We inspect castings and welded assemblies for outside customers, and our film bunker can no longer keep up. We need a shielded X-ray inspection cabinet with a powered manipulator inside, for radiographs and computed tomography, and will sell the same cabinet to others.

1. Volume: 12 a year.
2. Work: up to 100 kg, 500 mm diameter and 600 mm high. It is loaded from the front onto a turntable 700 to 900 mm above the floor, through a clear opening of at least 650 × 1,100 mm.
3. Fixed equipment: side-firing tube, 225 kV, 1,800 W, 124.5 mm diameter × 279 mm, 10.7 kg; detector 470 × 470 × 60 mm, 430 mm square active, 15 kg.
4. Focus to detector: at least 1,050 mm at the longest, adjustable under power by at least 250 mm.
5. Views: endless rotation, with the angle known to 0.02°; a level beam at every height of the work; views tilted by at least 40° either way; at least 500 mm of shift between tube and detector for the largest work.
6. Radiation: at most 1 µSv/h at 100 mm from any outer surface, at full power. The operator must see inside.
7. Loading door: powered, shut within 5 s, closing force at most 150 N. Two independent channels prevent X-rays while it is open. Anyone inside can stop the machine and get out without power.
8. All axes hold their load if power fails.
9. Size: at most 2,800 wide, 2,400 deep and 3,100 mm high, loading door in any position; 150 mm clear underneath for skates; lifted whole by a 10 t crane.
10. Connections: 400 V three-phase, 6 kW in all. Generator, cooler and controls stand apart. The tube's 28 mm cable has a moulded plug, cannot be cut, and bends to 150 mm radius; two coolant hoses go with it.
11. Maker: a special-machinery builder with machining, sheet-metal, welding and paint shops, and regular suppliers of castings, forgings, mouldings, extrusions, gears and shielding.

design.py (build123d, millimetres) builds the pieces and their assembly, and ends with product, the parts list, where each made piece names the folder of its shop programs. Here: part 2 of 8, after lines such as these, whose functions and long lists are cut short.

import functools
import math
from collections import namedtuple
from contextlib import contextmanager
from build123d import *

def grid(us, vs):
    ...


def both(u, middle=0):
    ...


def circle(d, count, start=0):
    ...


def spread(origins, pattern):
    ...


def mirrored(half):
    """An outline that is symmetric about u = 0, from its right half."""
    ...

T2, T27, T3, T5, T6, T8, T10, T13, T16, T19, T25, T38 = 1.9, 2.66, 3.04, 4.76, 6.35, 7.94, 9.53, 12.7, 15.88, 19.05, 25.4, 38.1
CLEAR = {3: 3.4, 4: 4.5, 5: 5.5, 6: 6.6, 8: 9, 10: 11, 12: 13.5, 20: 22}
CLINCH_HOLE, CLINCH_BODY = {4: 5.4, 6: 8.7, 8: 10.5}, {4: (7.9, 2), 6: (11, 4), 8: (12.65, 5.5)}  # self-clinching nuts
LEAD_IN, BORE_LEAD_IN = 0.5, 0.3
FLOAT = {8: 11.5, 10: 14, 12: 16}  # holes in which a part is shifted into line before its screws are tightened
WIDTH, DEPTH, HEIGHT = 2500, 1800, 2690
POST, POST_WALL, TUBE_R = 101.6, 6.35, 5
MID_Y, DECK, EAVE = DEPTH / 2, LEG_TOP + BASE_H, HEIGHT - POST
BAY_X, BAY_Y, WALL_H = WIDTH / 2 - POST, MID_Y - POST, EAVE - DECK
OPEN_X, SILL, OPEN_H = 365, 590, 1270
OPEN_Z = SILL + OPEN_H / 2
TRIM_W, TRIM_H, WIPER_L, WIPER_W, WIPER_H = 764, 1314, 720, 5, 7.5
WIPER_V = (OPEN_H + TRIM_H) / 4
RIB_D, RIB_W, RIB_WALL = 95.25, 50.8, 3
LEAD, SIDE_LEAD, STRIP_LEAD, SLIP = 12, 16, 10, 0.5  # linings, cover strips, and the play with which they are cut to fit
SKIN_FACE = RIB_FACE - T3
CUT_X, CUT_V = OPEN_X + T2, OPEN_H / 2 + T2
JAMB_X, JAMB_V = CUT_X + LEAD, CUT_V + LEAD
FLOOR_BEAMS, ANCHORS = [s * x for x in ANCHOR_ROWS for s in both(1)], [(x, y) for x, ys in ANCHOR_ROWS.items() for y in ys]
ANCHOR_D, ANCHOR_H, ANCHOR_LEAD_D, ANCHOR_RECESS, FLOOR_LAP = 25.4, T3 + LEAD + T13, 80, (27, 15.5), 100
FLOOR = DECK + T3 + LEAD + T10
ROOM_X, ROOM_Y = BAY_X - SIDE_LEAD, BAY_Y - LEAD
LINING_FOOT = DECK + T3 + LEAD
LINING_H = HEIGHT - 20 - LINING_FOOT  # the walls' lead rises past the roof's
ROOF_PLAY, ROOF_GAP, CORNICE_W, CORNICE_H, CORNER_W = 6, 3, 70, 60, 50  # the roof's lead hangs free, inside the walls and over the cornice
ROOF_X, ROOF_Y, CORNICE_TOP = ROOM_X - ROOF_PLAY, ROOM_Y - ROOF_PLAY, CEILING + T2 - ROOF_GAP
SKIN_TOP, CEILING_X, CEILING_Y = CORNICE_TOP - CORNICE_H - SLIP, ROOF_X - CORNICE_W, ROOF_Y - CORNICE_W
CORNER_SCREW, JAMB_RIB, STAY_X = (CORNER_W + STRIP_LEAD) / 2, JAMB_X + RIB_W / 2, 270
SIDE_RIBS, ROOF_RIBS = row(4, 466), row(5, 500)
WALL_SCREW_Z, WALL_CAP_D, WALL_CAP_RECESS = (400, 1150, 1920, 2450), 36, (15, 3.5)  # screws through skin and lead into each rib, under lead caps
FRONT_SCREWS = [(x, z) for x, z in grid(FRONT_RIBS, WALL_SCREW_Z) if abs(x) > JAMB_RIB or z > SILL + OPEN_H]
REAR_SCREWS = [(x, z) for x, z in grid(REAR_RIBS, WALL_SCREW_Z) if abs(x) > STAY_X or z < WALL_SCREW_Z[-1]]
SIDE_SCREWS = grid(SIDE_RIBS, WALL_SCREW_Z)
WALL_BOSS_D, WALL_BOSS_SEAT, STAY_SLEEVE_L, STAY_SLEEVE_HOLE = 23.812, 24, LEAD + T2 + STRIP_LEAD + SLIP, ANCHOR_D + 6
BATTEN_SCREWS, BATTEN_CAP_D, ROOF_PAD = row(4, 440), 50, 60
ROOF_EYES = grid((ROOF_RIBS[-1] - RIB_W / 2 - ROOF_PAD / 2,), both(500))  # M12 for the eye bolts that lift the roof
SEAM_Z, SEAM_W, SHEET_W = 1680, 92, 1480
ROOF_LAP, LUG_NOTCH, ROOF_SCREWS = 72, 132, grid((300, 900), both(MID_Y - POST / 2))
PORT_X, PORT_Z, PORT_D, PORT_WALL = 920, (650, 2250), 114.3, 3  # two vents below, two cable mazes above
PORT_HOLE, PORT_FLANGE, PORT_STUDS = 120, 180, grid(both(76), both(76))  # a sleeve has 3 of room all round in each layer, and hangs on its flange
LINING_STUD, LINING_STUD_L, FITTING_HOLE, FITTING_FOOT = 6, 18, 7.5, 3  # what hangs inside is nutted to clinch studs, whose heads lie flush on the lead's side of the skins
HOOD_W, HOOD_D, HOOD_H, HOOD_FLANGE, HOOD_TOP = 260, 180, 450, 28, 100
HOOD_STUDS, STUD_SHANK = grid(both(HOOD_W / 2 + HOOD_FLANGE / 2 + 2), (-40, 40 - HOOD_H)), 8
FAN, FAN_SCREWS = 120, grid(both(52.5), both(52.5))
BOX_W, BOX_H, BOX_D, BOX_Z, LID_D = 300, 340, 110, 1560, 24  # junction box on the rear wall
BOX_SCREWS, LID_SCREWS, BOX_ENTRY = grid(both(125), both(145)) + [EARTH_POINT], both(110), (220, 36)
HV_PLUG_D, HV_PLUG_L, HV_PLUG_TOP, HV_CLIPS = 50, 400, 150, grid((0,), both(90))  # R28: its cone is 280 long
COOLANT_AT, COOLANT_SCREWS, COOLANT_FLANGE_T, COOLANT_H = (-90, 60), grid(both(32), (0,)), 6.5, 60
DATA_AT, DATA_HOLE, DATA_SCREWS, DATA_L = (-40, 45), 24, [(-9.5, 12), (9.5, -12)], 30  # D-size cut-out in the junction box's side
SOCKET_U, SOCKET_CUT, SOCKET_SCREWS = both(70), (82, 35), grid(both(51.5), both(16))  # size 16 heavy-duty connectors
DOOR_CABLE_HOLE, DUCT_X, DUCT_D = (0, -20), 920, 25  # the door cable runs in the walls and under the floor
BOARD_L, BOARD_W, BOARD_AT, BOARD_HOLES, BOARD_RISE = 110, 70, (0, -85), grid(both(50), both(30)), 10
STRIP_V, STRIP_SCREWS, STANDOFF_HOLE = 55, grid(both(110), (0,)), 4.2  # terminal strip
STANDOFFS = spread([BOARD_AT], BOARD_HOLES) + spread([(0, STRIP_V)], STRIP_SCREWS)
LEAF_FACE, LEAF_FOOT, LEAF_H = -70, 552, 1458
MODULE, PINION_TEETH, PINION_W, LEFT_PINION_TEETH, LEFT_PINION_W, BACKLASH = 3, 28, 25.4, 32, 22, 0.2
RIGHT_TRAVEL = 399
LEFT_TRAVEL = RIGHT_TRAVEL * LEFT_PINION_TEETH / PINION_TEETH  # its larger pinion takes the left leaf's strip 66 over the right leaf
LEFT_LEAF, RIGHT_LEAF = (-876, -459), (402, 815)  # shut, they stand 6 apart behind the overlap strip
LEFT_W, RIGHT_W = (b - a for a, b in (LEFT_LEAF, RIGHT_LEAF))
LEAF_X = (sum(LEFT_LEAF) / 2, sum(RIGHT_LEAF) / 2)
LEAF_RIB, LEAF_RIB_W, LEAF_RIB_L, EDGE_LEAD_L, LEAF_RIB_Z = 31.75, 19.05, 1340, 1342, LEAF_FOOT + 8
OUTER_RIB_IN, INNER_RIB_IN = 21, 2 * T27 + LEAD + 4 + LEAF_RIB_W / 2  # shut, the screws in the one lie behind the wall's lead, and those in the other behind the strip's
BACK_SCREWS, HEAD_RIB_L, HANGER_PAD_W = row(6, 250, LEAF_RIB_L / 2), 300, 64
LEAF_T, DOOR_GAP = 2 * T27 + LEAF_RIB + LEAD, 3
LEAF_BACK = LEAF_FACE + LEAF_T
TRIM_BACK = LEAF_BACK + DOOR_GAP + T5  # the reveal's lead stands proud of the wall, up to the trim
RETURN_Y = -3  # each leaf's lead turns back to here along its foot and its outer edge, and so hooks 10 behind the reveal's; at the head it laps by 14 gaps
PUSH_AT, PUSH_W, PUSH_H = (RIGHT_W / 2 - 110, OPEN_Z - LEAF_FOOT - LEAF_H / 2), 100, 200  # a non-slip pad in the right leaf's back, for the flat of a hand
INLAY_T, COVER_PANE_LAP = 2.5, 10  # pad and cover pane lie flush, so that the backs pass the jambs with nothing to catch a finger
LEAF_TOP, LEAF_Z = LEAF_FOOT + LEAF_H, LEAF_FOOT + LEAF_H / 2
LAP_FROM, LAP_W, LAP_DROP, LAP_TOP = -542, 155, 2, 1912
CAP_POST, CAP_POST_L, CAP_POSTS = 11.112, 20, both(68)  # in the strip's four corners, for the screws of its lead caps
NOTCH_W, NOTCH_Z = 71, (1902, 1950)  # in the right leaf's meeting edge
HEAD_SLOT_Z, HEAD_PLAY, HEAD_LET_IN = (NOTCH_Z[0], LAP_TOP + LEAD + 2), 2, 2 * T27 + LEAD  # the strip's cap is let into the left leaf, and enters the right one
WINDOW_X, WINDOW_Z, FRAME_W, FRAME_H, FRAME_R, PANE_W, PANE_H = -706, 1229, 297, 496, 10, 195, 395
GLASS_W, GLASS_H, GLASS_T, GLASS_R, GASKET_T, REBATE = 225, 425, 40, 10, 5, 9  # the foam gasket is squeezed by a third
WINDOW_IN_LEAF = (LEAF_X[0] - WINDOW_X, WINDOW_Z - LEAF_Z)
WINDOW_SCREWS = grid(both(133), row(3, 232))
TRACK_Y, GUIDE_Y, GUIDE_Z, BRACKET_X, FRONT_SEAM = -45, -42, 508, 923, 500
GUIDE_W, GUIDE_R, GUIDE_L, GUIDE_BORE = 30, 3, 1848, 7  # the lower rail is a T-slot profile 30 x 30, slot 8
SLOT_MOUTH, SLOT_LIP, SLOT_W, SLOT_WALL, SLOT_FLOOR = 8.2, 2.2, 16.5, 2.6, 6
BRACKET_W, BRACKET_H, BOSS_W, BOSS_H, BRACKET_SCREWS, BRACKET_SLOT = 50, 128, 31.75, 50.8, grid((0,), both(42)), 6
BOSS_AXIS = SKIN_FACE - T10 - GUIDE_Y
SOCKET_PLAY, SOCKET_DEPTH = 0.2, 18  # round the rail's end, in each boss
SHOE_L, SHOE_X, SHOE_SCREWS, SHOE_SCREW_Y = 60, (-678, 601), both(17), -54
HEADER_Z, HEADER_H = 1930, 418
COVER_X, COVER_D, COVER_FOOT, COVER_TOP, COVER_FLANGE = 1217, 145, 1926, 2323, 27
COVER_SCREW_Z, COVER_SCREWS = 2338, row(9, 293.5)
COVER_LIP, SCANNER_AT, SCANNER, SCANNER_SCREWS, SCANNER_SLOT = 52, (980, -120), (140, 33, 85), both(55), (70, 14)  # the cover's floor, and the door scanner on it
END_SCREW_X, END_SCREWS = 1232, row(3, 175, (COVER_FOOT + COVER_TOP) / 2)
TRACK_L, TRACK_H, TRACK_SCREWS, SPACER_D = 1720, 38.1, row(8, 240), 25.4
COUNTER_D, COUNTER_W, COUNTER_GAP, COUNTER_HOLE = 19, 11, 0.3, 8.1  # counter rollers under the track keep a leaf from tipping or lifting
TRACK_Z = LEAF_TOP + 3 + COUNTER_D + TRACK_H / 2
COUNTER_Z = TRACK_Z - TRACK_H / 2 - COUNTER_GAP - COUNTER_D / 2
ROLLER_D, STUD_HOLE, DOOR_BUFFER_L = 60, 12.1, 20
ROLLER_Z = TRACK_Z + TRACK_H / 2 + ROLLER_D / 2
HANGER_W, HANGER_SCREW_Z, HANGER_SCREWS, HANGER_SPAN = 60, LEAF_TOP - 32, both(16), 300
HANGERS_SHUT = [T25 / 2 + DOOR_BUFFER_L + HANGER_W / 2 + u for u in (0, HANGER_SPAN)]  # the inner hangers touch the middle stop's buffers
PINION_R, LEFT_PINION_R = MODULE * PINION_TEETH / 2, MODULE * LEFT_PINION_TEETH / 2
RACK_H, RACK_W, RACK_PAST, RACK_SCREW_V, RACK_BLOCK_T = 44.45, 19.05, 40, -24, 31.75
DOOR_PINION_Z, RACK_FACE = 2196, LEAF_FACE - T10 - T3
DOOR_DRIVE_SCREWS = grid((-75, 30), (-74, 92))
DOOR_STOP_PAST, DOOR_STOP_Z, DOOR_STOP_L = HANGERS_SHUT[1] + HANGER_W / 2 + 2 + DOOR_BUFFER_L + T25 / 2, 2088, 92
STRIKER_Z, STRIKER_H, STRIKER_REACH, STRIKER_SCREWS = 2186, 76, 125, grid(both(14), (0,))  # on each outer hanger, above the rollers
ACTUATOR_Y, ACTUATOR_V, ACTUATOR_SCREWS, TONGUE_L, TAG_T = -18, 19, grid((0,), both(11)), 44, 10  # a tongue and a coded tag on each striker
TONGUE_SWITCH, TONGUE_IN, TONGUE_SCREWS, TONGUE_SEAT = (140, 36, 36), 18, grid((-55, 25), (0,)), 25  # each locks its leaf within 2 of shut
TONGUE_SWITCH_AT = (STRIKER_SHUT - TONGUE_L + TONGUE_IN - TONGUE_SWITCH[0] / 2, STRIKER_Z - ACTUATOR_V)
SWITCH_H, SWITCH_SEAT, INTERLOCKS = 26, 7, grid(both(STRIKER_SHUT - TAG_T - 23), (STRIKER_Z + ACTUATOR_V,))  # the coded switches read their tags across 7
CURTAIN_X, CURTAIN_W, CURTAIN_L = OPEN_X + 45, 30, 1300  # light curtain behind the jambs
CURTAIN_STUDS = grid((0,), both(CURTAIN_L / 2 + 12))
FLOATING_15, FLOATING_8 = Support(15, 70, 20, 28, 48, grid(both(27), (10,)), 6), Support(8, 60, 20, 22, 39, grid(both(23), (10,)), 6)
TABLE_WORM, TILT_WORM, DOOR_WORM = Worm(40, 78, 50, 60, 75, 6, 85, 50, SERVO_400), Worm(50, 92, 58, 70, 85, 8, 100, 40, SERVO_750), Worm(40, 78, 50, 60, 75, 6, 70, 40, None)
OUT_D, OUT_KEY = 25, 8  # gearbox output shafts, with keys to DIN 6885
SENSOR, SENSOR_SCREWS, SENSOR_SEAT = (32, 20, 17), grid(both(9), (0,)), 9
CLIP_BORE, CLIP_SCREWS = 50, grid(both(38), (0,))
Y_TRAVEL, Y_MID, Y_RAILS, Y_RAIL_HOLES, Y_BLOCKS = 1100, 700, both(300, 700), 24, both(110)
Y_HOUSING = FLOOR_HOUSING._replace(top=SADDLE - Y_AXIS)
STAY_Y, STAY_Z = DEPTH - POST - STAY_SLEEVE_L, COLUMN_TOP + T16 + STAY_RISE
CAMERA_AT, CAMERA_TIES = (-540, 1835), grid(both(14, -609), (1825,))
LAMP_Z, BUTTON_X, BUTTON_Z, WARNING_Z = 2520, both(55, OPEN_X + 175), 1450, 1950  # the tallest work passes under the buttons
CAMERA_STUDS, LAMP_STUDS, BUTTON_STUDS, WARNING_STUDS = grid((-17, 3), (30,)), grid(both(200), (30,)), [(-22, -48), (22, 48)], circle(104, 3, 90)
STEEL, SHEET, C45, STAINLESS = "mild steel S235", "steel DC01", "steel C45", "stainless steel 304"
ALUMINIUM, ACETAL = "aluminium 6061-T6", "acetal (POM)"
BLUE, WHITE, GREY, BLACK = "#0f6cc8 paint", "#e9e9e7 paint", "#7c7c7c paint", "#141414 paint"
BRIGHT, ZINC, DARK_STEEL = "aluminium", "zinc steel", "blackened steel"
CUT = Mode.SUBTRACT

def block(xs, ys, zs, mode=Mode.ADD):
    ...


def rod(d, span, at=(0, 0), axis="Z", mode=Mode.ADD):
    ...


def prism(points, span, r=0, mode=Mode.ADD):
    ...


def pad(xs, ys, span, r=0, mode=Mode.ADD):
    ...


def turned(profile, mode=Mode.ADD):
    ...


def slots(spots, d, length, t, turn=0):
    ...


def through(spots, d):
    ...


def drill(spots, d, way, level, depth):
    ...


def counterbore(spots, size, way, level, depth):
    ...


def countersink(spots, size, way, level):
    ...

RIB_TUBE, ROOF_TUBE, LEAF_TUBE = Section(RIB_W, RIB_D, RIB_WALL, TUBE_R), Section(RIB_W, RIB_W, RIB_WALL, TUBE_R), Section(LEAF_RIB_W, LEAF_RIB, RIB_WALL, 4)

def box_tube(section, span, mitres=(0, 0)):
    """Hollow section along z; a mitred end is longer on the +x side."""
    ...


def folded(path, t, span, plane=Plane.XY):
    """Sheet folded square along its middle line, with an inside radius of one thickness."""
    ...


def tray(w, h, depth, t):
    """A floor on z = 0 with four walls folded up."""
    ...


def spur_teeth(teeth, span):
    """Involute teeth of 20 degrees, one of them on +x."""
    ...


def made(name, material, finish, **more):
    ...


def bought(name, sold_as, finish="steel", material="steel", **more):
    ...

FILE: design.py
@made("Ceiling batten", STEEL, GREY)
def make_ceiling_batten():  # screwed up into the roof's ribs, it carries the ceiling skin and the lead on it; the sled's mast rises between two
    with BuildPart() as part:
        block(both(CEILING_X), both(RIB_W / 2), (0, T6))
        through(grid(ROOF_RIBS, (0,)), CLEAR[6])
        countersink(grid(ROOF_RIBS, (0,)), 6, "-Z", 0)
    return part.part


@made("Front skin", STEEL, WHITE)
def make_front_skin():  # one sheet round the opening
    with BuildPart() as part:
        block(both(BAY_X), (0, HEADER_Z - FRONT_SEAM), (0, T3))
        block(both(JAMB_X + SLIP), both(JAMB_V + SLIP, OPEN_Z - FRONT_SEAM), (0, T3), CUT)
        through(grid(both(BRACKET_X), (GUIDE_Z + BRACKET_SCREWS[1][1] - FRONT_SEAM,)), CLEAR[8])
    return part.part


@made("Front strip", STEEL, WHITE)
def make_front_strip():  # makes up the wall beyond the sheet's width; its seam lies behind the lower rail, welded and ground flush
    with BuildPart() as part:
        block(both(BAY_X), (0, FRONT_SEAM - DECK), (0, T3))
        through(grid(both(BRACKET_X), (GUIDE_Z + BRACKET_SCREWS[0][1] - DECK,)), CLEAR[8])
    return part.part


@made("Backing plate", STEEL, WHITE)
def make_backing_plate():  # takes the threads of a guide bracket behind the skin
    with BuildPart() as part:
        pad(both(BRACKET_W), both(BRACKET_H / 2 + 15), (0, T13), 5)
        through(BRACKET_SCREWS, 8)
    return part.part


HEADER_NUTS = grid(TRACK_SCREWS, (TRACK_Z - HEADER_Z,)) + spread([(0, DOOR_PINION_Z - HEADER_Z)], DOOR_DRIVE_SCREWS)


@made("Header plate", STEEL, WHITE)
def make_header_plate():  # carries track, door drive and cover
    with BuildPart() as part:
        block(both(BAY_X), (0, HEADER_H), (0, T6))
        v = DOOR_PINION_Z - HEADER_Z
        prism([(-55, v - 55), (55, v - 55), (55, v - 25), (320, v - 25), (320, v + 105), (55, v + 105), (55, v + 77), (-55, v + 77)], (0, T6), 4, CUT)
        through(grid(COVER_SCREWS[1:-1], (COVER_SCREW_Z - HEADER_Z,)), 6)
        through(HEADER_NUTS, CLINCH_HOLE[8])
        through(spread([(x, z - HEADER_Z) for x, z in INTERLOCKS], SENSOR_SCREWS), 3)
        through([(side * (TONGUE_SWITCH_AT[0] + u), TONGUE_SWITCH_AT[1] - HEADER_Z) for side in both(1) for u, _ in TONGUE_SCREWS], 4)
        through([(DUCT_X, v)], DUCT_D)
    return part.part


@made("Fascia skin", STEEL, WHITE)
def make_fascia_skin():
    with BuildPart() as part:
        block(both(BAY_X), (0, EAVE - HEADER_Z - HEADER_H), (0, T3))
    return part.part


@made("Side skin", STEEL, WHITE)
def make_side_skin():
    with BuildPart() as part:
        block(both(SHEET_W / 2), (0, WALL_H), (0, T3))
    return part.part


@made("Side strip", STEEL, WHITE)
def make_side_strip():  # makes up the wall beyond the sheet's width, its seam welded and ground flush
    with BuildPart() as part:
        block(both(BAY_Y - SHEET_W / 2), (0, WALL_H), (0, T3))
    return part.part


SKIN_PORTS = [(PORT_X, z - DECK) for z in PORT_Z]
SKIN_NUTS = {6: [(PORT_X - u, BOX_Z - DECK + v) for u, v in BOX_SCREWS]}
SKIN_STUDS = spread([(u, v + HOOD_TOP) for u, v in SKIN_PORTS], HOOD_STUDS)


@made("Rear skin", STEEL, WHITE)
def make_rear_skin():
    with BuildPart() as part:
        block((0, BAY_X), (0, WALL_H), (0, T3))
        through(SKIN_PORTS, PORT_HOLE)
        through(SKIN_STUDS, STUD_SHANK)
        for size, spots in SKIN_NUTS.items():
            through(spots, CLINCH_HOLE[size])
        through(spread([(PORT_X, BOX_Z - DECK)], [DOOR_CABLE_HOLE]), DUCT_D)
    return part.part


@made("Roof skin", STEEL, WHITE)
def make_roof_skin():
    with BuildPart() as part:
        block((0, BAY_X + ROOF_LAP), both(BAY_Y + ROOF_LAP), (0, T3))
        for side in both(1):
            block((WIDTH / 2 - LUG_NOTCH, WIDTH / 2), (side * (MID_Y - LUG_NOTCH), side * MID_Y), (0, T3), CUT)
        through(ROOF_SCREWS, CLEAR[8])  # wide, for the welded frame's scatter
        through(ROOF_EYES, FLOAT[12])
    return part.part


FLOOR_HOLES = [(x, y - MID_Y) for x, y in ANCHORS]


@made("Floor skin", STEEL, BLUE)
def make_floor_skin():
    with BuildPart() as part:
        block((0, BAY_X - SLIP), both(BAY_Y - SLIP), (0, T3))
        through(FLOOR_HOLES, ANCHOR_D + 16)  # clears the bosses' welds
    return part.part


@made("Floor plate", STEEL, GREY)
def make_floor_plate():
    with BuildPart() as part:
        block((0, ROOM_X - SLIP), both(ROOM_Y - SLIP), (0, T10))
        through(FLOOR_HOLES, ANCHOR_LEAD_D + 6)
    return part.part


def screw_holes(spots, foot, top=HEIGHT, start=-WIDTH, d=CLEAR[8]):
    """For the wall screws or studs within a sheet; the screws' are wide, for the welded frame's scatter."""
    through([(u, z - foot) for u, z in spots if foot < z < top and u > start], d)


def from_behind(spots):
    return [(-u, v) for u, v in spots]


CURTAIN_HOLES = spread([(CURTAIN_X, OPEN_Z)], CURTAIN_STUDS)
BUTTON_HOLES = spread(grid(BUTTON_X, (BUTTON_Z,)), from_behind(BUTTON_STUDS)) + spread([(BUTTON_X[1], WARNING_Z)], from_behind(WARNING_STUDS))
REAR_STUD_HOLES = from_behind(spread([CAMERA_AT], CAMERA_STUDS) + spread([(0, LAMP_Z)], LAMP_STUDS) + spread(grid(both(PORT_X), PORT_Z), PORT_STUDS))


def inner_front_skin(studs):
    with BuildPart() as part:
        block((0, ROOM_X - SLIP), (0, SKIN_TOP - FLOOR), (0, T2))
        block((0, CUT_X), both(CUT_V, OPEN_Z - FLOOR), (0, T2), CUT)
        screw_holes(FRONT_SCREWS, FLOOR, start=0)
        screw_holes(studs, FLOOR, d=LINING_STUD)
    return part.part


@made("Inner front skin", SHEET, GREY)
def make_inner_front_skin():  # left of the opening
    return inner_front_skin(CURTAIN_HOLES)


@made("Inner button skin", SHEET, GREY)
def make_inner_button_skin():  # right of the opening, where the buttons and the beacon hang
    return inner_front_skin(CURTAIN_HOLES + BUTTON_HOLES)


@made("Inner side skin", SHEET, GREY)
def make_inner_side_skin():
    with BuildPart() as part:
        block((0, ROOM_Y - T2 - SLIP), (0, SKIN_TOP - FLOOR), (0, T2))
        screw_holes(SIDE_SCREWS, FLOOR, start=0)
    return part.part


def inner_rear_skin(foot, top, port):
    with BuildPart() as part:
        block(both(ROOM_X - SLIP), (0, top - foot), (0, T2))
        through(grid(both(PORT_X), (port - foot,)), PORT_HOLE)
        screw_holes(REAR_SCREWS, foot, top)
        screw_holes(REAR_STUD_HOLES, foot, top, d=LINING_STUD)
        if top > STAY_Z:
            through(grid(both(STAY_X), (STAY_Z - foot,)), STAY_SLEEVE_HOLE)
    return part.part


@made("Lower rear lining", SHEET, GREY)
def make_lower_rear_lining():
    return inner_rear_skin(FLOOR, SEAM_Z, PORT_Z[0])


@made("Upper rear lining", SHEET, GREY)
def make_upper_rear_lining():
    return inner_rear_skin(SEAM_Z, SKIN_TOP, PORT_Z[1])


@made("Seam strip", SHEET, GREY)
def make_seam_strip():
    with BuildPart() as part:
        block(both(ROOM_X - CORNER_W - 5), both(SEAM_W / 2), (0, T2))
    return part.part


@made("Ceiling skin", SHEET, GREY)
def make_ceiling_skin():
    with BuildPart() as part:
        block((5, CEILING_X), both(CEILING_Y), (0, T2))  # the middle rib's screws pass between the halves
        through(grid([x for x in ROOF_RIBS if x > 0], BATTEN_SCREWS), CLEAR[8])
    return part.part


@made("Jamb liner", STAINLESS, "stainless steel")
def make_jamb_liner():
    with BuildPart() as part:
        block((0, POST + LEAD + T2 - TRIM_BACK), both(OPEN_H / 2 - SLIP), (0, T2))
    return part.part


@made("Sill liner", STAINLESS, "stainless steel")
def make_sill_liner():
    with BuildPart() as part:
        block((0, POST + LEAD + T2 - TRIM_BACK), both(CUT_X - SLIP), (0, T2))
    return part.part


@made("Opening trim", STAINLESS, "stainless steel")
def make_opening_trim():
    with BuildPart() as part:
        pad(both(TRIM_W / 2), both(TRIM_H / 2), (0, T5), 2)
        block(both(OPEN_X), both(OPEN_H / 2), (0, T5), CUT)
        for v in both(WIPER_V):
            block(both(WIPER_L / 2 + 0.2), both(WIPER_W / 2 + 0.1, v), (0, T5), CUT)
    return part.part


@made("Wiper strip", "rubber EPDM", "black rubber")
def make_wiper_strip():
    with BuildPart() as part:
        block(both(WIPER_L / 2), (0, WIPER_H), both(WIPER_W / 2))
    return part.part


@made("Port sleeve", STEEL, GREY)
def make_port_sleeve():
    with BuildPart() as part:
        rod(PORT_D, (0, POST + LEAD + T2 - SKIN_FACE))
        through([(0, 0)], PORT_D - 2 * PORT_WALL)
    return part.part


@made("Port flange", STEEL, GREY)
def make_port_flange():  # on a sleeve's inner end; fan and filter are screwed to it inside the room, so no shield comes off to change them
    with BuildPart() as part:
        pad(both(PORT_FLANGE / 2), both(PORT_FLANGE / 2), (0, T8), 8)
        through([(0, 0)], PORT_D - 2 * PORT_WALL)
        through(FAN_SCREWS, 4)
        through(PORT_STUDS, FITTING_HOLE)
    return part.part


HOOD_PATH = mirrored([(HOOD_W / 2 + HOOD_FLANGE, T2 / 2), ((HOOD_W - T2) / 2, T2 / 2), ((HOOD_W - T2) / 2, HOOD_D - T2 / 2)])


@made("Hood", SHEET, WHITE)
def make_hood():  # fixed shielding: it hangs on clinched studs, under nuts whose hexagons break off
    with BuildPart() as part:
        folded(HOOD_PATH, T2, (-HOOD_H, 0))
        drill(HOOD_STUDS, CLEAR[10], "+Y", T2, T2)
    return part.part


@made("Hood cap", SHEET, WHITE)
def make_hood_cap():
    with BuildPart() as part:
        pad(both(HOOD_W / 2), (0, HOOD_D), (0, T2), 2 * T2)
    return part.part


@made("Hood lip", STEEL, WHITE)
def make_hood_lip():  # round the hood's mouth; its lead stands on it
    with BuildPart() as part:
        pad(both(HOOD_W / 2), (0, HOOD_D), (0, T3), 2 * T2)
        block(both(HOOD_W / 2 - T2 - LEAD), (0, HOOD_D - T2 - LEAD), (0, T3), CUT)
    return part.part


LID_SPOTS = grid(LID_SCREWS, (BOX_D + T2 - LID_D + 8,))


@made("Junction box", SHEET, WHITE)
def make_junction_box():  # its corners are welded shut after folding
    with BuildPart() as part:
        tray(BOX_W, BOX_H, BOX_D, T2)
        through(BOX_SCREWS, CLEAR[6])
        through([DOOR_CABLE_HOLE], DUCT_D)
        through(STANDOFFS, STANDOFF_HOLE)
        block(both(BOX_ENTRY[0] / 2), (BOX_H / 2 - T2, BOX_H / 2), both(BOX_ENTRY[1] / 2, BOX_D / 2), CUT)
        for u in SOCKET_U:
            block(both(SOCKET_CUT[0] / 2, u), (-BOX_H / 2, T2 - BOX_H / 2), both(SOCKET_CUT[1] / 2, BOX_D / 2), CUT)
        drill(spread(grid(SOCKET_U, (BOX_D / 2,)), SOCKET_SCREWS), CLINCH_HOLE[4], "-Y", -BOX_H / 2, T2)
        drill([DATA_AT], DATA_HOLE, "+X", BOX_W / 2, T2)
        drill(spread([DATA_AT], DATA_SCREWS), 3, "+X", BOX_W / 2, T2)
        for way, level in zip(("-X", "+X"), both(BOX_W / 2)):
            drill(LID_SPOTS, CLINCH_HOLE[4], way, level, T2)
    return part.part


LID_W, LID_H = BOX_W + 2 * T2 + 0.2, BOX_H + 2 * T2 + 1


@made("Junction lid", SHEET, WHITE)
def make_junction_lid():
    with BuildPart() as part:
        tray(LID_W, LID_H, LID_D + T2, T2)
        for way, level in zip(("-X", "+X"), both(LID_W / 2)):
            drill(grid(LID_SCREWS, (LID_D + T2 - 8,)), CLEAR[4], way, level, T2)
    return part.part


HV_PLATE_SCREWS = [(-u, v) for u, v in BOX_SCREWS]


@made("Connector plate", STEEL, WHITE)
def make_connector_plate():  # bears the coolant couplings, the tube's earth and the parked high-voltage plug, on the junction box's hole pattern
    with BuildPart() as part:
        pad(both(BOX_W / 2), both(BOX_H / 2), (0, T8), 6)
        through(HV_PLATE_SCREWS, CLEAR[6])
        through(spread(HV_CLIPS, CLIP_SCREWS), 6)
        through(spread([COOLANT_AT], COOLANT_SCREWS), 5)
    return part.part


@made("Interlock board", "FR4", "green plastic")
def make_interlock_board():  # fuses the sensor rail and repeats each leaf's signal contact to the door-state lamps; no safety channel passes through it
    with BuildPart() as part:
        block(both(BOARD_L / 2), both(BOARD_W / 2), (0, 1.6))
        through(BOARD_HOLES, 3.2)
    return part.part


# The lead comes from a lead works, cut to size like glass; frames, angles, tubes and caps come dressed and burned together, or cast
# It is shielding against ionising radiation, which RoHS exempts in Annex IV, 5
# A lining is two layers of half its thickness, bonded together: upright strips whose burned seams lie on the ribs, and level strips across them; it is drawn as one piece
def lead(name, t, finish="#6b6e73 paint", form="rolled lead sheet, cut to size"):
    return bought(name, f"{form}, {t} mm, Pb 99.94 to ASTM B749: {name.lower()}", finish, "lead")


BURNED = "lead sheet, dressed and burned to shape"


@lead("Floor lead", LEAD)
def make_floor_lead():  # one half; its layers lap those of the other
    with BuildPart() as part:
        for start, layer in zip(both(FLOOR_LAP / 2), ((0, LEAD / 2), (LEAD / 2, LEAD))):
            block((start, BAY_X - SLIP), both(BAY_Y - SLIP), layer)
        through(FLOOR_HOLES, ANCHOR_D + 2 * SLIP)
    return part.part


@lead("Boss lead", STRIP_LEAD)
def make_boss_lead():  # a collar round a floor or wall boss, so that all rays which pass the boss also meet its cap
    with BuildPart() as part:
        rod(ANCHOR_LEAD_D, (0, STRIP_LEAD))
        through([(0, 0)], ANCHOR_D + 2 * SLIP)
    return part.part


@lead("Anchor cap", LEAD, form="cast lead screw cap")
def make_anchor_cap():
    with BuildPart() as part:
        rod(ANCHOR_LEAD_D, (0, ANCHOR_RECESS[1] + LEAD))
        drill([(0, 0)], ANCHOR_RECESS[0], "-Z", 0, ANCHOR_RECESS[1])
    return part.part


@lead("Wall cap", LEAD, GREY, "cast lead screw cap")
def make_wall_cap():
    with BuildPart() as part:
        rod(WALL_CAP_D, (0, WALL_CAP_RECESS[1] + LEAD))
        drill([(0, 0)], WALL_CAP_RECESS[0], "-Z", 0, WALL_CAP_RECESS[1])
    return part.part


@lead("Roof lead", LEAD)
def make_roof_lead():  # it passes between the lugs
    with BuildPart() as part:
        pad(both(ROOF_X), both(ROOF_Y), (0, LEAD), 20)
        through(grid(ROOF_RIBS, BATTEN_SCREWS), CLEAR[8])  # wide, for the scatter of the cut sheet
    return part.part


@lead("Batten cap", LEAD)
def make_batten_cap():
    with BuildPart() as part:
        rod(BATTEN_CAP_D, (0, LEAD))
    return part.part


def cornice(leg, shelf):
    """An angle on a wall's lead, with y up from its top and z toward the wall; the half lengths of its leg and of its shelf."""
    with BuildPart() as part:
        block(both(leg), (-CORNICE_H, -STRIP_LEAD), (-STRIP_LEAD, 0))
        block(both(shelf), (-STRIP_LEAD, 0), (-CORNICE_W, 0))
    return part.part


@lead("Long cornice lead", STRIP_LEAD, form=BURNED)
def make_long_cornice_lead():  # set from the top rails, it laps under the roof's lead by 64
    return cornice(ROOM_X, ROOM_X)


@lead("Short cornice lead", STRIP_LEAD, form=BURNED)
def make_short_cornice_lead():
    return cornice(ROOM_Y - STRIP_LEAD, ROOM_Y - CORNICE_W)


def corner_lead(way):
    """Covers the upright seam between two walls; it is screwed through the leg that looks along way."""
    with BuildPart() as part:
        prism([(0, 0), (CORNER_W, 0), (CORNER_W, STRIP_LEAD), (STRIP_LEAD, STRIP_LEAD), (STRIP_LEAD, CORNER_W), (0, CORNER_W)], (0, SKIN_TOP - FLOOR))
        drill([(CORNER_SCREW, z - FLOOR) for z in WALL_SCREW_Z], CLEAR[8], way, STRIP_LEAD, STRIP_LEAD)
    return part.part


@lead("Left corner lead", STRIP_LEAD, form=BURNED)
def make_left_corner_lead():
    return corner_lead("+Y")


@lead("Right corner lead", STRIP_LEAD, form=BURNED)
def make_right_corner_lead():
    return corner_lead("+X")


@lead("Front lead", LEAD)
def make_front_lead():
    with BuildPart() as part:
        block(both(BAY_X - SLIP), (0, LINING_H), (0, LEAD))
        block(both(CUT_X), both(CUT_V, OPEN_Z - LINING_FOOT), (0, LEAD), CUT)
        screw_holes(FRONT_SCREWS, LINING_FOOT)
    return part.part


@lead("Rear lead", LEAD)
def make_rear_lead():
    with BuildPart() as part:
        block(both(BAY_X - SLIP), (0, LINING_H), (0, LEAD))
        through(grid(both(PORT_X), [z - LINING_FOOT for z in PORT_Z]), PORT_HOLE)
        through(grid(both(STAY_X), (STAY_Z - LINING_FOOT,)), STAY_SLEEVE_HOLE)
        screw_holes(REAR_SCREWS, LINING_FOOT)
    return part.part


@lead("Side lead", SIDE_LEAD)
def make_side_lead():
    with BuildPart() as part:
        block(both(ROOM_Y), (0, LINING_H), (0, SIDE_LEAD))
        screw_holes(SIDE_SCREWS, LINING_FOOT)
    return part.part


@lead("Reveal lead", LEAD, form=BURNED)
def make_reveal_lead():
    with BuildPart() as part:
        block(both(JAMB_X), both(JAMB_V), (0, POST - TRIM_BACK))
        block(both(CUT_X), both(CUT_V), (0, POST - TRIM_BACK), CUT)
    return part.part


@lead("Port lead", LEAD, form=BURNED)
def make_port_lead():  # shields a port's sleeve where it crosses the hollow wall
    with BuildPart() as part:
        rod(PORT_HOLE + 2 * LEAD, (0, RIB_D))
        through([(0, 0)], PORT_HOLE)
    return part.part


@lead("Hood lead", LEAD, form=BURNED)
def make_hood_lead():
    with BuildPart() as part:
        pad(both(HOOD_W / 2 - T2), (0, HOOD_D - T2), (-HOOD_H, 0), 2 * T2)
        block(both(HOOD_W / 2 - T2 - LEAD), (0, HOOD_D - T2 - LEAD), (-HOOD_H, -LEAD), CUT)
    return part.part


# ==== Doors: each leaf is a folded tray with two ribs, a lead sheet and a back; z points into the leaf

def hanger_screws(travel):
    """From the middle of the opening, for a leaf that stands that far open; its rack is screwed on above them."""
    return [travel + x + u for x in HANGERS_SHUT for u in HANGER_SCREWS]

def leaf_tray(w, x, shoe_x, travel):
    tray(w, LEAF_H, LEAF_T, T27)
    through(grid([x - math.copysign(u, x) for u in hanger_screws(travel)], (HANGER_SCREW_Z - LEAF_Z,)), CLEAR[10])
    drill(grid([x - shoe_x + u for u in SHOE_SCREWS], (SHOE_SCREW_Y - LEAF_FACE,)), CLEAR[6], "-Y", -LEAF_H / 2, T27)


def window_cut(w, h, t):
    block(both(w / 2, WINDOW_IN_LEAF[0]), both(h / 2, WINDOW_IN_LEAF[1]), (0, t), CUT)


NOTCH_V, HEAD_SLOT_V = ([z - LEAF_Z for z in span] for span in (NOTCH_Z, HEAD_SLOT_Z))


def head_slot(w, outer, depth, t):
    """In the meeting edge of a leaf whose outer edge lies on that side of x."""
    block((-outer * w / 2, outer * (depth - w / 2)), HEAD_SLOT_V, (0, t), CUT)


@made("Left leaf tray", SHEET, BLUE)
def make_left_leaf_tray():
    with BuildPart() as part:
        leaf_tray(LEFT_W, LEAF_X[0], SHOE_X[0], LEFT_TRAVEL)
        head_slot(LEFT_W, 1, HEAD_LET_IN + SLIP, LEAF_T)
        window_cut(GLASS_W + 1, GLASS_H + 1, T27)
        through(spread([WINDOW_IN_LEAF], WINDOW_SCREWS), CLEAR[5])
    return part.part


@made("Right leaf tray", SHEET, BLUE)
def make_right_leaf_tray():  # the notch takes the cap of the overlap strip
    with BuildPart() as part:
        leaf_tray(RIGHT_W, LEAF_X[1], SHOE_X[1], RIGHT_TRAVEL)
        block((RIGHT_W / 2 - NOTCH_W, RIGHT_W / 2), NOTCH_V, (0, LEAF_T), CUT)
    return part.part


@made("Leaf rib", STEEL, BLUE)
def make_leaf_rib():
    with BuildPart() as part:
        box_tube(LEAF_TUBE, (0, LEAF_RIB_L))
        drill(grid((0,), BACK_SCREWS), 4, "+Y", LEAF_RIB / 2, RIB_WALL)
    return part.part


@made("Head rib", STEEL, BLUE)
def make_head_rib():  # leads the inner hanger's load past the notch
    with BuildPart() as part:
        box_tube(LEAF_TUBE, (0, HEAD_RIB_L))
    return part.part


@made("Edge strip", STEEL, BLUE)
def make_edge_strip():  # on a leaf's outer edge, up to the height of the notch
    with BuildPart() as part:
        block((0, LEAF_T - 2 * T27), (0, NOTCH_Z[0] - LEAF_RIB_Z), (0, T5))
    return part.part


@made("Hanger pad", STEEL, BLUE)
def make_hanger_pad():  # takes the threads of a hanger inside the leaf
    with BuildPart() as part:
        pad(both(HANGER_PAD_W / 2), both(24), (0, T13), 5)
        through(grid(HANGER_SCREWS, (0,)), 10)
    return part.part


@made("Shoe pad", STEEL, BLUE)
def make_shoe_pad():  # takes the threads of a guide shoe inside the leaf
    with BuildPart() as part:
        pad(both(SHOE_L / 2), both(10), (0, T8), 2)
        through(grid(SHOE_SCREWS, (0,)), 6)
    return part.part


@made("Window pad", STEEL, BLUE)
def make_window_pad():  # takes the threads of the window frame inside the leaf, and bears the glass
    with BuildPart() as part:
        pad(both(FRAME_W / 2 - 10), both(FRAME_H / 2), (0, T6), 4)
        block(both(GLASS_W / 2 + SLIP), both(GLASS_H / 2 + SLIP), (0, T6), CUT)
        through(WINDOW_SCREWS, 5)
    return part.part


STRIKER_PATH = [(-HANGER_W / 2, T5 / 2), (STRIKER_REACH + T5 / 2, T5 / 2), (STRIKER_REACH + T5 / 2, -LEAF_FACE - 4)]
ACTUATORS = grid((ACTUATOR_Y - LEAF_FACE,), both(ACTUATOR_V))


@made("Switch striker", STEEL, ZINC)
def make_switch_striker():  # on the back of an outer hanger, for both of its leaf's door switches
    with BuildPart() as part:
        folded(STRIKER_PATH, T5, both(STRIKER_H / 2))
        drill(STRIKER_SCREWS, CLEAR[5], "+Y", T5, T5)
        drill(spread(ACTUATORS, ACTUATOR_SCREWS), 4, "-X", STRIKER_REACH, T5)
    return part.part


@lead("Edge lead", LEAD)
def make_edge_lead():  # lines a leaf's meeting edge, so that only rays square to the door pass between the leaves
    with BuildPart() as part:
        block(both(LEAD / 2), both(LEAF_RIB / 2), (0, EDGE_LEAD_L))
    return part.part


LEAF_SHEET_V = (T27 + SLIP - LEAF_H / 2, LEAF_H / 2 - T27 - 4)  # the scatter of tray and sheet is taken up at the head, far above the opening


def leaf_sheet(w, t):
    block(both(w / 2 - T27 - SLIP), LEAF_SHEET_V, (0, t))


def leaf_return(w, outer, width, depth, mode=Mode.ADD):
    """A band along a leaf's foot and up its outer edge, which lies on that side of x."""
    u, foot = w / 2 - T27 - SLIP, LEAF_SHEET_V[0]
    block(both(u), (foot, foot + width), (0, depth), mode)
    block((outer * (u - width), outer * u), LEAF_SHEET_V, (0, depth), mode)


def back_screws(w, outer):
    """They go through back and lead into both ribs."""
    return grid((outer * (w / 2 - OUTER_RIB_IN), outer * (INNER_RIB_IN - w / 2)), [LEAF_RIB_Z + v - LEAF_Z for v in BACK_SCREWS])


def leaf_back(w, outer):
    leaf_sheet(w, T27)
    leaf_return(w, outer, STRIP_LEAD + SLIP, T27, CUT)
    through(back_screws(w, outer), CLEAR[4])
    countersink(back_screws(w, outer), 4, "+Z", T27)


@lead("Left return lead", STRIP_LEAD, BLUE, BURNED)
def make_left_return_lead():  # stands on the leaf's lead, with no steel between
    with BuildPart() as part:
        leaf_return(LEFT_W, 1, STRIP_LEAD, RETURN_Y - LEAF_BACK + T27)
    return part.part


@lead("Right return lead", STRIP_LEAD, BLUE, BURNED)
def make_right_return_lead():
    with BuildPart() as part:
        leaf_return(RIGHT_W, -1, STRIP_LEAD, RETURN_Y - LEAF_BACK + T27)
    return part.part


@lead("Left leaf lead", LEAD)
def make_left_leaf_lead():
    with BuildPart() as part:
        leaf_sheet(LEFT_W, LEAD)
        window_cut(PANE_W, PANE_H, LEAD)  # it laps the glass by 15 all round
        head_slot(LEFT_W, 1, HEAD_LET_IN, LEAD)
        through(back_screws(LEFT_W, 1), CLEAR[6])
    return part.part


@lead("Right leaf lead", LEAD)
def make_right_leaf_lead():
    with BuildPart() as part:
        leaf_sheet(RIGHT_W, LEAD)
        head_slot(RIGHT_W, -1, NOTCH_W, LEAD)
        through(back_screws(RIGHT_W, -1), CLEAR[6])
    return part.part


@made("Left leaf back", SHEET, BLUE)
def make_left_leaf_back():
    with BuildPart() as part:
        leaf_back(LEFT_W, 1)
        head_slot(LEFT_W, 1, HEAD_LET_IN + SLIP, T27)
        window_cut(PANE_W + 2 * (COVER_PANE_LAP + SLIP), PANE_H + 2 * (COVER_PANE_LAP + SLIP), T27)
    return part.part


@made("Right leaf back", SHEET, BLUE)
def make_right_leaf_back():
    with BuildPart() as part:
        leaf_back(RIGHT_W, -1)
        head_slot(RIGHT_W, -1, NOTCH_W, T27)
        block(both(PUSH_W / 2 + SLIP, PUSH_AT[0]), both(PUSH_H / 2 + SLIP, PUSH_AT[1]), (0, T27), CUT)
    return part.part


LAP_H = LAP_TOP - LEAF_FOOT + LAP_DROP
LAP_CORE_W = LEFT_LEAF[1] - 2 * T27 - LAP_FROM


@made("Overlap packer", SHEET, BLUE)
def make_overlap_packer():  # lifts the overlap strip clear of the right leaf
    with BuildPart() as part:
        block((0, LAP_CORE_W), (LAP_DROP + 2 * T27, LAP_H), (0, T27))
    return part.part


@made("Overlap back", SHEET, BLUE)
def make_overlap_back():
    with BuildPart() as part:
        block((0, LAP_W), (0, LAP_H), (0, T2))
    return part.part


CAP_SCREWS = grid([LAP_W / 2 + u for u in CAP_POSTS], (T27 + T2 + CAP_POST / 2,))


@made("Cap post", STEEL, BLUE)
def make_cap_post():
    with BuildPart() as part:
        block(both(CAP_POST / 2), both(CAP_POST / 2), (0, CAP_POST_L))
        through([(0, 0)], 5)
    return part.part


@made("Cap strap", STEEL, BLUE)
def make_cap_strap():  # clamps a lead cap to the strip's end; the lower one also bears the strip's lead
    with BuildPart() as part:
        pad(both(LAP_W / 2), both(CAP_POST / 2 + T2), (0, T3), 2)
        through(grid(CAP_POSTS, (0,)), CLEAR[5])
    return part.part


@lead("Overlap lead", LEAD)
def make_overlap_lead():  # shut, it laps the right leaf's lead by 59; its corners are cut out round the posts and their welds, above and below the opening
    with BuildPart() as part:
        block(both(LAP_W / 2 - 2 * T2), both(LAP_H / 2), (0, LEAD))
        for u, v in grid(CAP_POSTS, both(LAP_H / 2)):
            block(both(CAP_POST / 2 + 3, u), both(CAP_POST_L + 3, v), (0, LEAD), CUT)
    return part.part


@lead("Foot lead", LEAD, BLUE, BURNED)
def make_foot_lead():  # under the overlap strip; shut, it reaches under the right leaf
    with BuildPart() as part:
        block((0, LAP_W), (-LEAD, 0), (LEAF_FACE - RETURN_Y, T27 + 2 * T2 + LEAD))
        block((0, LAP_CORE_W), (0, LAP_DROP), (2 * T27 - LEAF_T, -2 * T27))
        drill(CAP_SCREWS, CLEAR[6], "+Y", 0, LEAD)
    return part.part


@lead("Head lead", LEAD, BLUE, BURNED)
def make_head_lead():  # caps the overlap strip; shut, it closes the head of the joint through both leaves, and reaches over the reveal's lead
    with BuildPart() as part:
        top, foot = LAP_H + LEAD, LAP_H + HEAD_SLOT_Z[0] + HEAD_PLAY - LAP_TOP
        block((0, LAP_W), (LAP_H, top), (0, T27 + 2 * T2 + LEAD))
        block((LEFT_LEAF[1] - HEAD_LET_IN - LAP_FROM, LAP_W), (foot, top), (LEAF_FACE - RETURN_Y, 0))
        drill(CAP_SCREWS, CLEAR[6], "+Y", top, LEAD)
    return part.part


@lead("Window lead", LEAD, form=BURNED)
def make_window_lead():  # a collar round the edge of the glass
    with BuildPart() as part:
        block(both(GLASS_W / 2 + SLIP + LEAD), both(GLASS_H / 2 + SLIP + LEAD), (0, LEAF_RIB - T6))
        block(both(GLASS_W / 2 + SLIP), both(GLASS_H / 2 + SLIP), (0, LEAF_RIB - T6), CUT)
    return part.part


LAP_PATH = mirrored([((LAP_W - T2) / 2, 0), ((LAP_W - T2) / 2, LEAD + T2 / 2)])


@made("Overlap strip", SHEET, BLUE)
def make_overlap_strip():  # a channel, stitch-welded to its back in short runs that leave the lead cold
    with BuildPart() as part:
        folded(LAP_PATH, T2, (0, LAP_H))
    return part.part


@bought("Window glass", "lead glass pane 225 x 425 x 40, 10 mm lead equivalent, with rounded corners", "#07080a plastic", "glass", grams=19300)
def make_window_glass():
    with BuildPart() as part:
        pad(both(GLASS_W / 2), both(GLASS_H / 2), (0, GLASS_T), GLASS_R)
    return part.part


@bought("Window gasket", "glazing tape of EPDM foam, 13 x 5", "black rubber", "EPDM foam")
def make_window_gasket():
    with BuildPart() as part:
        pad(both(GLASS_W / 2), both(GLASS_H / 2), (0, GASKET_T), GLASS_R)
        block(both(PANE_W / 2 + 2), both(PANE_H / 2 + 2), (0, GASKET_T), CUT)
    return part.part


FRAME_SEAT = 7


@made("Window frame", ALUMINIUM, "#f1f0ee paint")
def make_window_frame():
    with BuildPart() as part:
        pad(both(FRAME_W / 2), both(FRAME_H / 2), (0, T16), FRAME_R + 1)
        fillet(part.faces().sort_by(Axis.Z)[-1].edges(), FRAME_R)
        pad(both(PANE_W / 2), both(PANE_H / 2), (0, T16), 3.5, CUT)  # round inside corners
        pad(both(GLASS_W / 2 + SLIP), both(GLASS_H / 2 + SLIP), (0, REBATE), GLASS_R + SLIP, CUT)
        through(WINDOW_SCREWS, CLEAR[5])
        counterbore(WINDOW_SCREWS, 5, "+Z", T16, T16 - FRAME_SEAT)
    return part.part


SHOE_TOP, SHOE_FOOT, SHOE_BLADE, SHOE_FRONT = LEAF_FOOT - GUIDE_Z, SLOT_FLOOR + 3, SLOT_MOUTH - 0.6, SHOE_SCREW_Y - GUIDE_Y - 9
SHOE_SLEEVE = (9, 10)  # steel sleeves take the screws' load off the plastic
SHOE_SEAT, SHOE_HOLES = SHOE_TOP - SHOE_SLEEVE[1], grid((SHOE_SCREW_Y - GUIDE_Y,), SHOE_SCREWS)


@made("Guide shoe", ACETAL, "#0f6cc8 plastic")
def make_guide_shoe():  # a thin tab under the leaf, whose blade runs in the rail's top slot
    with BuildPart() as part:
        block(both(SHOE_BLADE / 2), (SHOE_FOOT, SHOE_TOP), both(SHOE_L / 2))
        block((SHOE_FRONT, 0), (SHOE_SEAT, SHOE_TOP), both(SHOE_L / 2))
        drill(SHOE_HOLES, SHOE_SLEEVE[0], "+Y", SHOE_TOP, SHOE_SLEEVE[1])
    return part.part


@made("Guide bar", ALUMINIUM, BLUE)
def make_guide_bar():
    with BuildPart() as part:
        face, shoulder = GUIDE_W / 2, GUIDE_W / 2 - SLOT_LIP
        knee = shoulder - SLOT_WALL
        with BuildSketch() as section:
            RectangleRounded(GUIDE_W, GUIDE_W, GUIDE_R)
            with PolarLocations(0, 4):
                Polygon(*mirrored([(SLOT_W / 2 - knee + SLOT_FLOOR, SLOT_FLOOR), (SLOT_W / 2, knee), (SLOT_W / 2, shoulder), (SLOT_MOUTH / 2, shoulder), (SLOT_MOUTH / 2, face)]), align=None, mode=CUT)
            fillet([corner for corner in section.vertices() if min(abs(corner.X), abs(corner.Y)) < SLOT_W / 2 + 1], 0.5)
            Circle(GUIDE_BORE / 2, mode=CUT)
        extrude(section.sketch, GUIDE_L / 2, both=True)
    return part.part


@made("Guide bracket plate", STEEL, BLUE)
def make_guide_bracket_plate():
    with BuildPart() as part:
        pad(both(BRACKET_W / 2), both(BRACKET_H / 2), (0, T10), 4)
        slots(BRACKET_SCREWS, CLEAR[8], BRACKET_SLOT, T10, 90)  # they set the rail's height under the shoes
    return part.part


BOSS_L, BOSS_SCREW_X = BOSS_AXIS + BOSS_H / 2 + 3, (BOSS_W - SOCKET_DEPTH) / 2


@made("Guide bracket boss", STEEL, BLUE)
def make_guide_bracket_boss():  # a screw from above presses the rail into its socket; the lower thread drains it, and is the upper one at the other end
    with BuildPart() as part:
        block(both(BOSS_W / 2), both(BOSS_H / 2), (0, BOSS_L))
        with BuildSketch(Plane((BOSS_W / 2, 0, BOSS_AXIS), x_dir=(0, 1, 0), z_dir=(1, 0, 0))) as mouth:
            RectangleRounded(GUIDE_W + 2 * SOCKET_PLAY, GUIDE_W + 2 * SOCKET_PLAY, GUIDE_R)
        extrude(mouth.sketch, -SOCKET_DEPTH, mode=CUT)
        drill([(BOSS_SCREW_X, BOSS_AXIS)], 6, "+Y", BOSS_H / 2, BOSS_H)
    return part.part


@made("Door track", C45, "steel")
def make_door_track():
    with BuildPart() as part:
        block(both(T13 / 2), both(TRACK_H / 2), both(TRACK_L / 2))
        drill(grid((0,), TRACK_SCREWS), CLEAR[8], "+X", T13 / 2, T13)
    return part.part


def tube_profile(d, bore, length, edge=LEAD_IN):
    return [(bore / 2, 0), (d / 2 - edge, 0), (d / 2, edge), (d / 2, length - edge), (d / 2 - edge, length), (bore / 2, length)]


SPACER_PROFILE = tube_profile(SPACER_D, CLEAR[8], -TRACK_Y - T13 / 2)
STAY_SLEEVE_PROFILE = tube_profile(ANCHOR_D, CLEAR[12], STAY_SLEEVE_L)


@made("Stay sleeve", STEEL, ZINC)
def make_stay_sleeve():  # stands on a wall boss and carries a head stay, clear of the lead
    with BuildPart() as part:
        turned(STAY_SLEEVE_PROFILE)
    return part.part


@made("Track spacer", STEEL, ZINC)
def make_track_spacer():
    with BuildPart() as part:
        turned(SPACER_PROFILE)
    return part.part


def hanger(rack_z):
    with BuildPart() as part:
        pad(both(HANGER_W / 2), (-22, max(rack_z, STRIKER_Z) + 18 - HANGER_SCREW_Z), (0, T10), 5)
        through(grid(HANGER_SCREWS, (0,)), CLEAR[10])
        through([(0, ROLLER_Z - HANGER_SCREW_Z)], STUD_HOLE)
        through([(0, COUNTER_Z - HANGER_SCREW_Z)], COUNTER_HOLE)
        through(spread([(0, STRIKER_Z - HANGER_SCREW_Z)], STRIKER_SCREWS), 5)
        through(grid(HANGER_SCREWS, (rack_z - HANGER_SCREW_Z,)), 8)
    return part.part


@made("Left hanger", STEEL, ZINC)
def make_left_hanger():
    return hanger(DOOR_PINION_Z - LEFT_PINION_R + RACK_SCREW_V)


@made("Right hanger", STEEL, ZINC)
def make_right_hanger():
    return hanger(DOOR_PINION_Z + PINION_R - RACK_SCREW_V)


@made("Rack packer", STEEL, ZINC)
def make_rack_packer():
    with BuildPart() as part:
        pad(both(HANGER_W / 2), both(15), (0, T3), 3)
        through(grid(HANGER_SCREWS, (0,)), CLEAR[8])
    return part.part


@made("Rack block", STEEL, ZINC)
def make_rack_block():  # brings the left rack out to its pinion
    with BuildPart() as part:
        block(both(HANGER_W / 2), both(T25 / 2), (0, RACK_BLOCK_T))
        through(grid(HANGER_SCREWS, (0,)), CLEAR[8])
    return part.part


def rack_gaps(travel):
    return range(-3, round(travel / (math.pi * MODULE)) + 4)


def door_rack(travel):
    """Its pitch line is the x axis."""
    with BuildPart() as part:
        block((-travel - HANGERS_SHUT[1] - HANGER_W / 2, RACK_PAST), (MODULE - RACK_H, MODULE), (0, RACK_W))
        half = lambda v: (math.pi * MODULE + BACKLASH) / 4 + v * math.tan(math.radians(20))
        with BuildSketch():
            with Locations(*[(-k * math.pi * MODULE, 0) for k in rack_gaps(travel)]):
                Polygon(*mirrored([(half(-1.25 * MODULE), -1.25 * MODULE), (half(MODULE), MODULE)]), align=None)
        extrude(amount=RACK_W, mode=CUT)
        through([(-u, RACK_SCREW_V) for u in hanger_screws(travel)], CLEAR[8])
    return part.part


@made("Left rack", C45, DARK_STEEL)
def make_left_rack():
    return door_rack(LEFT_TRAVEL)


@made("Right rack", C45, DARK_STEEL)
def make_right_rack():
    return door_rack(RIGHT_TRAVEL)


KEYWAY_W, KEYWAY_TO = OUT_KEY + 0.1, OUT_D / 2 + 3.3  # DIN 6885, sliding fit D10


def pinion_profile(teeth, w):
    bore, tip = OUT_D / 2, MODULE * (teeth / 2 + 1)
    return [(bore + LEAD_IN, 0), (tip, 0), (tip, w), (bore + LEAD_IN, w), (bore, w - LEAD_IN), (bore, LEAD_IN)]


def pinion(teeth, w):
    with BuildPart() as part:
        profile = pinion_profile(teeth, w)
        spur_teeth(teeth, (0, w))
        turned([(0, 0), profile[0], *profile[:2:-1], (0, w)], CUT)
        block((0, KEYWAY_TO), both(KEYWAY_W / 2), (0, w), CUT)
    return part.part


@made("Pinion", C45, DARK_STEEL)
def make_pinion():  # for the right leaf and the tilt
    return pinion(PINION_TEETH, PINION_W)


@made("Left pinion", C45, DARK_STEEL)
def make_left_pinion():  # on one key with the right leaf's
    return pinion(LEFT_PINION_TEETH, LEFT_PINION_W)


@made("End washer", STEEL, ZINC)
def make_end_washer():
    with BuildPart() as part:
        rod(38, (0, T6))
        through([(0, 0)], CLEAR[8])
        countersink([(0, 0)], 8, "+Z", T6)
    return part.part


@made("Door drive plate", STEEL, ZINC)
def make_door_drive_plate():
    with BuildPart() as part:
        pad((-92, 47), (-87, 108), (0, T6), 6)
        through([(0, 0)], DOOR_WORM.pilot + 0.3)
        through(circle(DOOR_WORM.pcd, 4, 45), CLEAR[DOOR_WORM.screw])
        through(DOOR_DRIVE_SCREWS, CLEAR[8])
    return part.part


DOOR_BUFFER_W = -LEAF_FACE + T10 / 2


@made("Door stop", STEEL, WHITE)
def make_door_stop():
    with BuildPart() as part:
        block(both(T25 / 2), both(T25 / 2), (0, DOOR_STOP_L))
        drill([(0, DOOR_BUFFER_W)], 6, "+X", T25 / 2, T25)
    return part.part


COVER_FLOOR = COVER_FOOT - COVER_TOP + T2 / 2
COVER_PATH = [(COVER_D - COVER_LIP, COVER_FLOOR), (COVER_D - T2 / 2, COVER_FLOOR), (COVER_D - T2 / 2, 0)]
COVER_ROOF_PATH = [(COVER_D - T2, -T2 / 2), (T2 / 2, -T2 / 2), (T2 / 2, COVER_FLANGE)]
COVER_END_PATH = [(-T2 / 2, COVER_D), (-T2 / 2, T2 / 2), (COVER_FLANGE, T2 / 2)]
COVER_MID = (COVER_FOOT + COVER_TOP) / 2


@made("Drive cover", SHEET, BLUE)
def make_drive_cover():  # the cover's front and floor
    with BuildPart() as part:
        folded(COVER_PATH, T2, both(COVER_X - T2))
        out, along = -SCANNER_AT[1], -SCANNER_AT[0]
        block(both(SCANNER_SLOT[1] / 2, out), both(T2, COVER_FLOOR), both(SCANNER_SLOT[0] / 2, along), CUT)
        drill([(out, along + u) for u in SCANNER_SCREWS], CLEAR[4], "-Y", COVER_FOOT - COVER_TOP, T2)
    return part.part


@made("Cover roof", SHEET, BLUE)
def make_cover_roof():  # with the flange that is screwed to the header; stitch-welded from inside, behind the front's top edge
    with BuildPart() as part:
        folded(COVER_ROOF_PATH, T2, both(COVER_X - T2))
        drill(grid((COVER_SCREW_Z - COVER_TOP,), COVER_SCREWS), CLEAR[8], "+X", T2, T2)  # wide, for the welded frame's scatter
    return part.part


@made("Cover end", SHEET, BLUE)
def make_cover_end():
    with BuildPart() as part:
        folded(COVER_END_PATH, T2, both(COVER_TOP - COVER_MID))
        drill(grid((END_SCREW_X - COVER_X,), [z - COVER_MID for z in END_SCREWS]), CLEAR[8], "+Y", T2, T2)
    return part.part


# ==== Floor slides. A screw drive's own z runs toward its motor and its y toward the carriage

FloorDrive = namedtuple("FloorDrive", "axis travel housing housing_piece floating floating_piece")
Y_DRIVE = FloorDrive("Y", Y_TRAVEL, Y_HOUSING, "Y nut housing", FLOATING_15, "Low floating support")
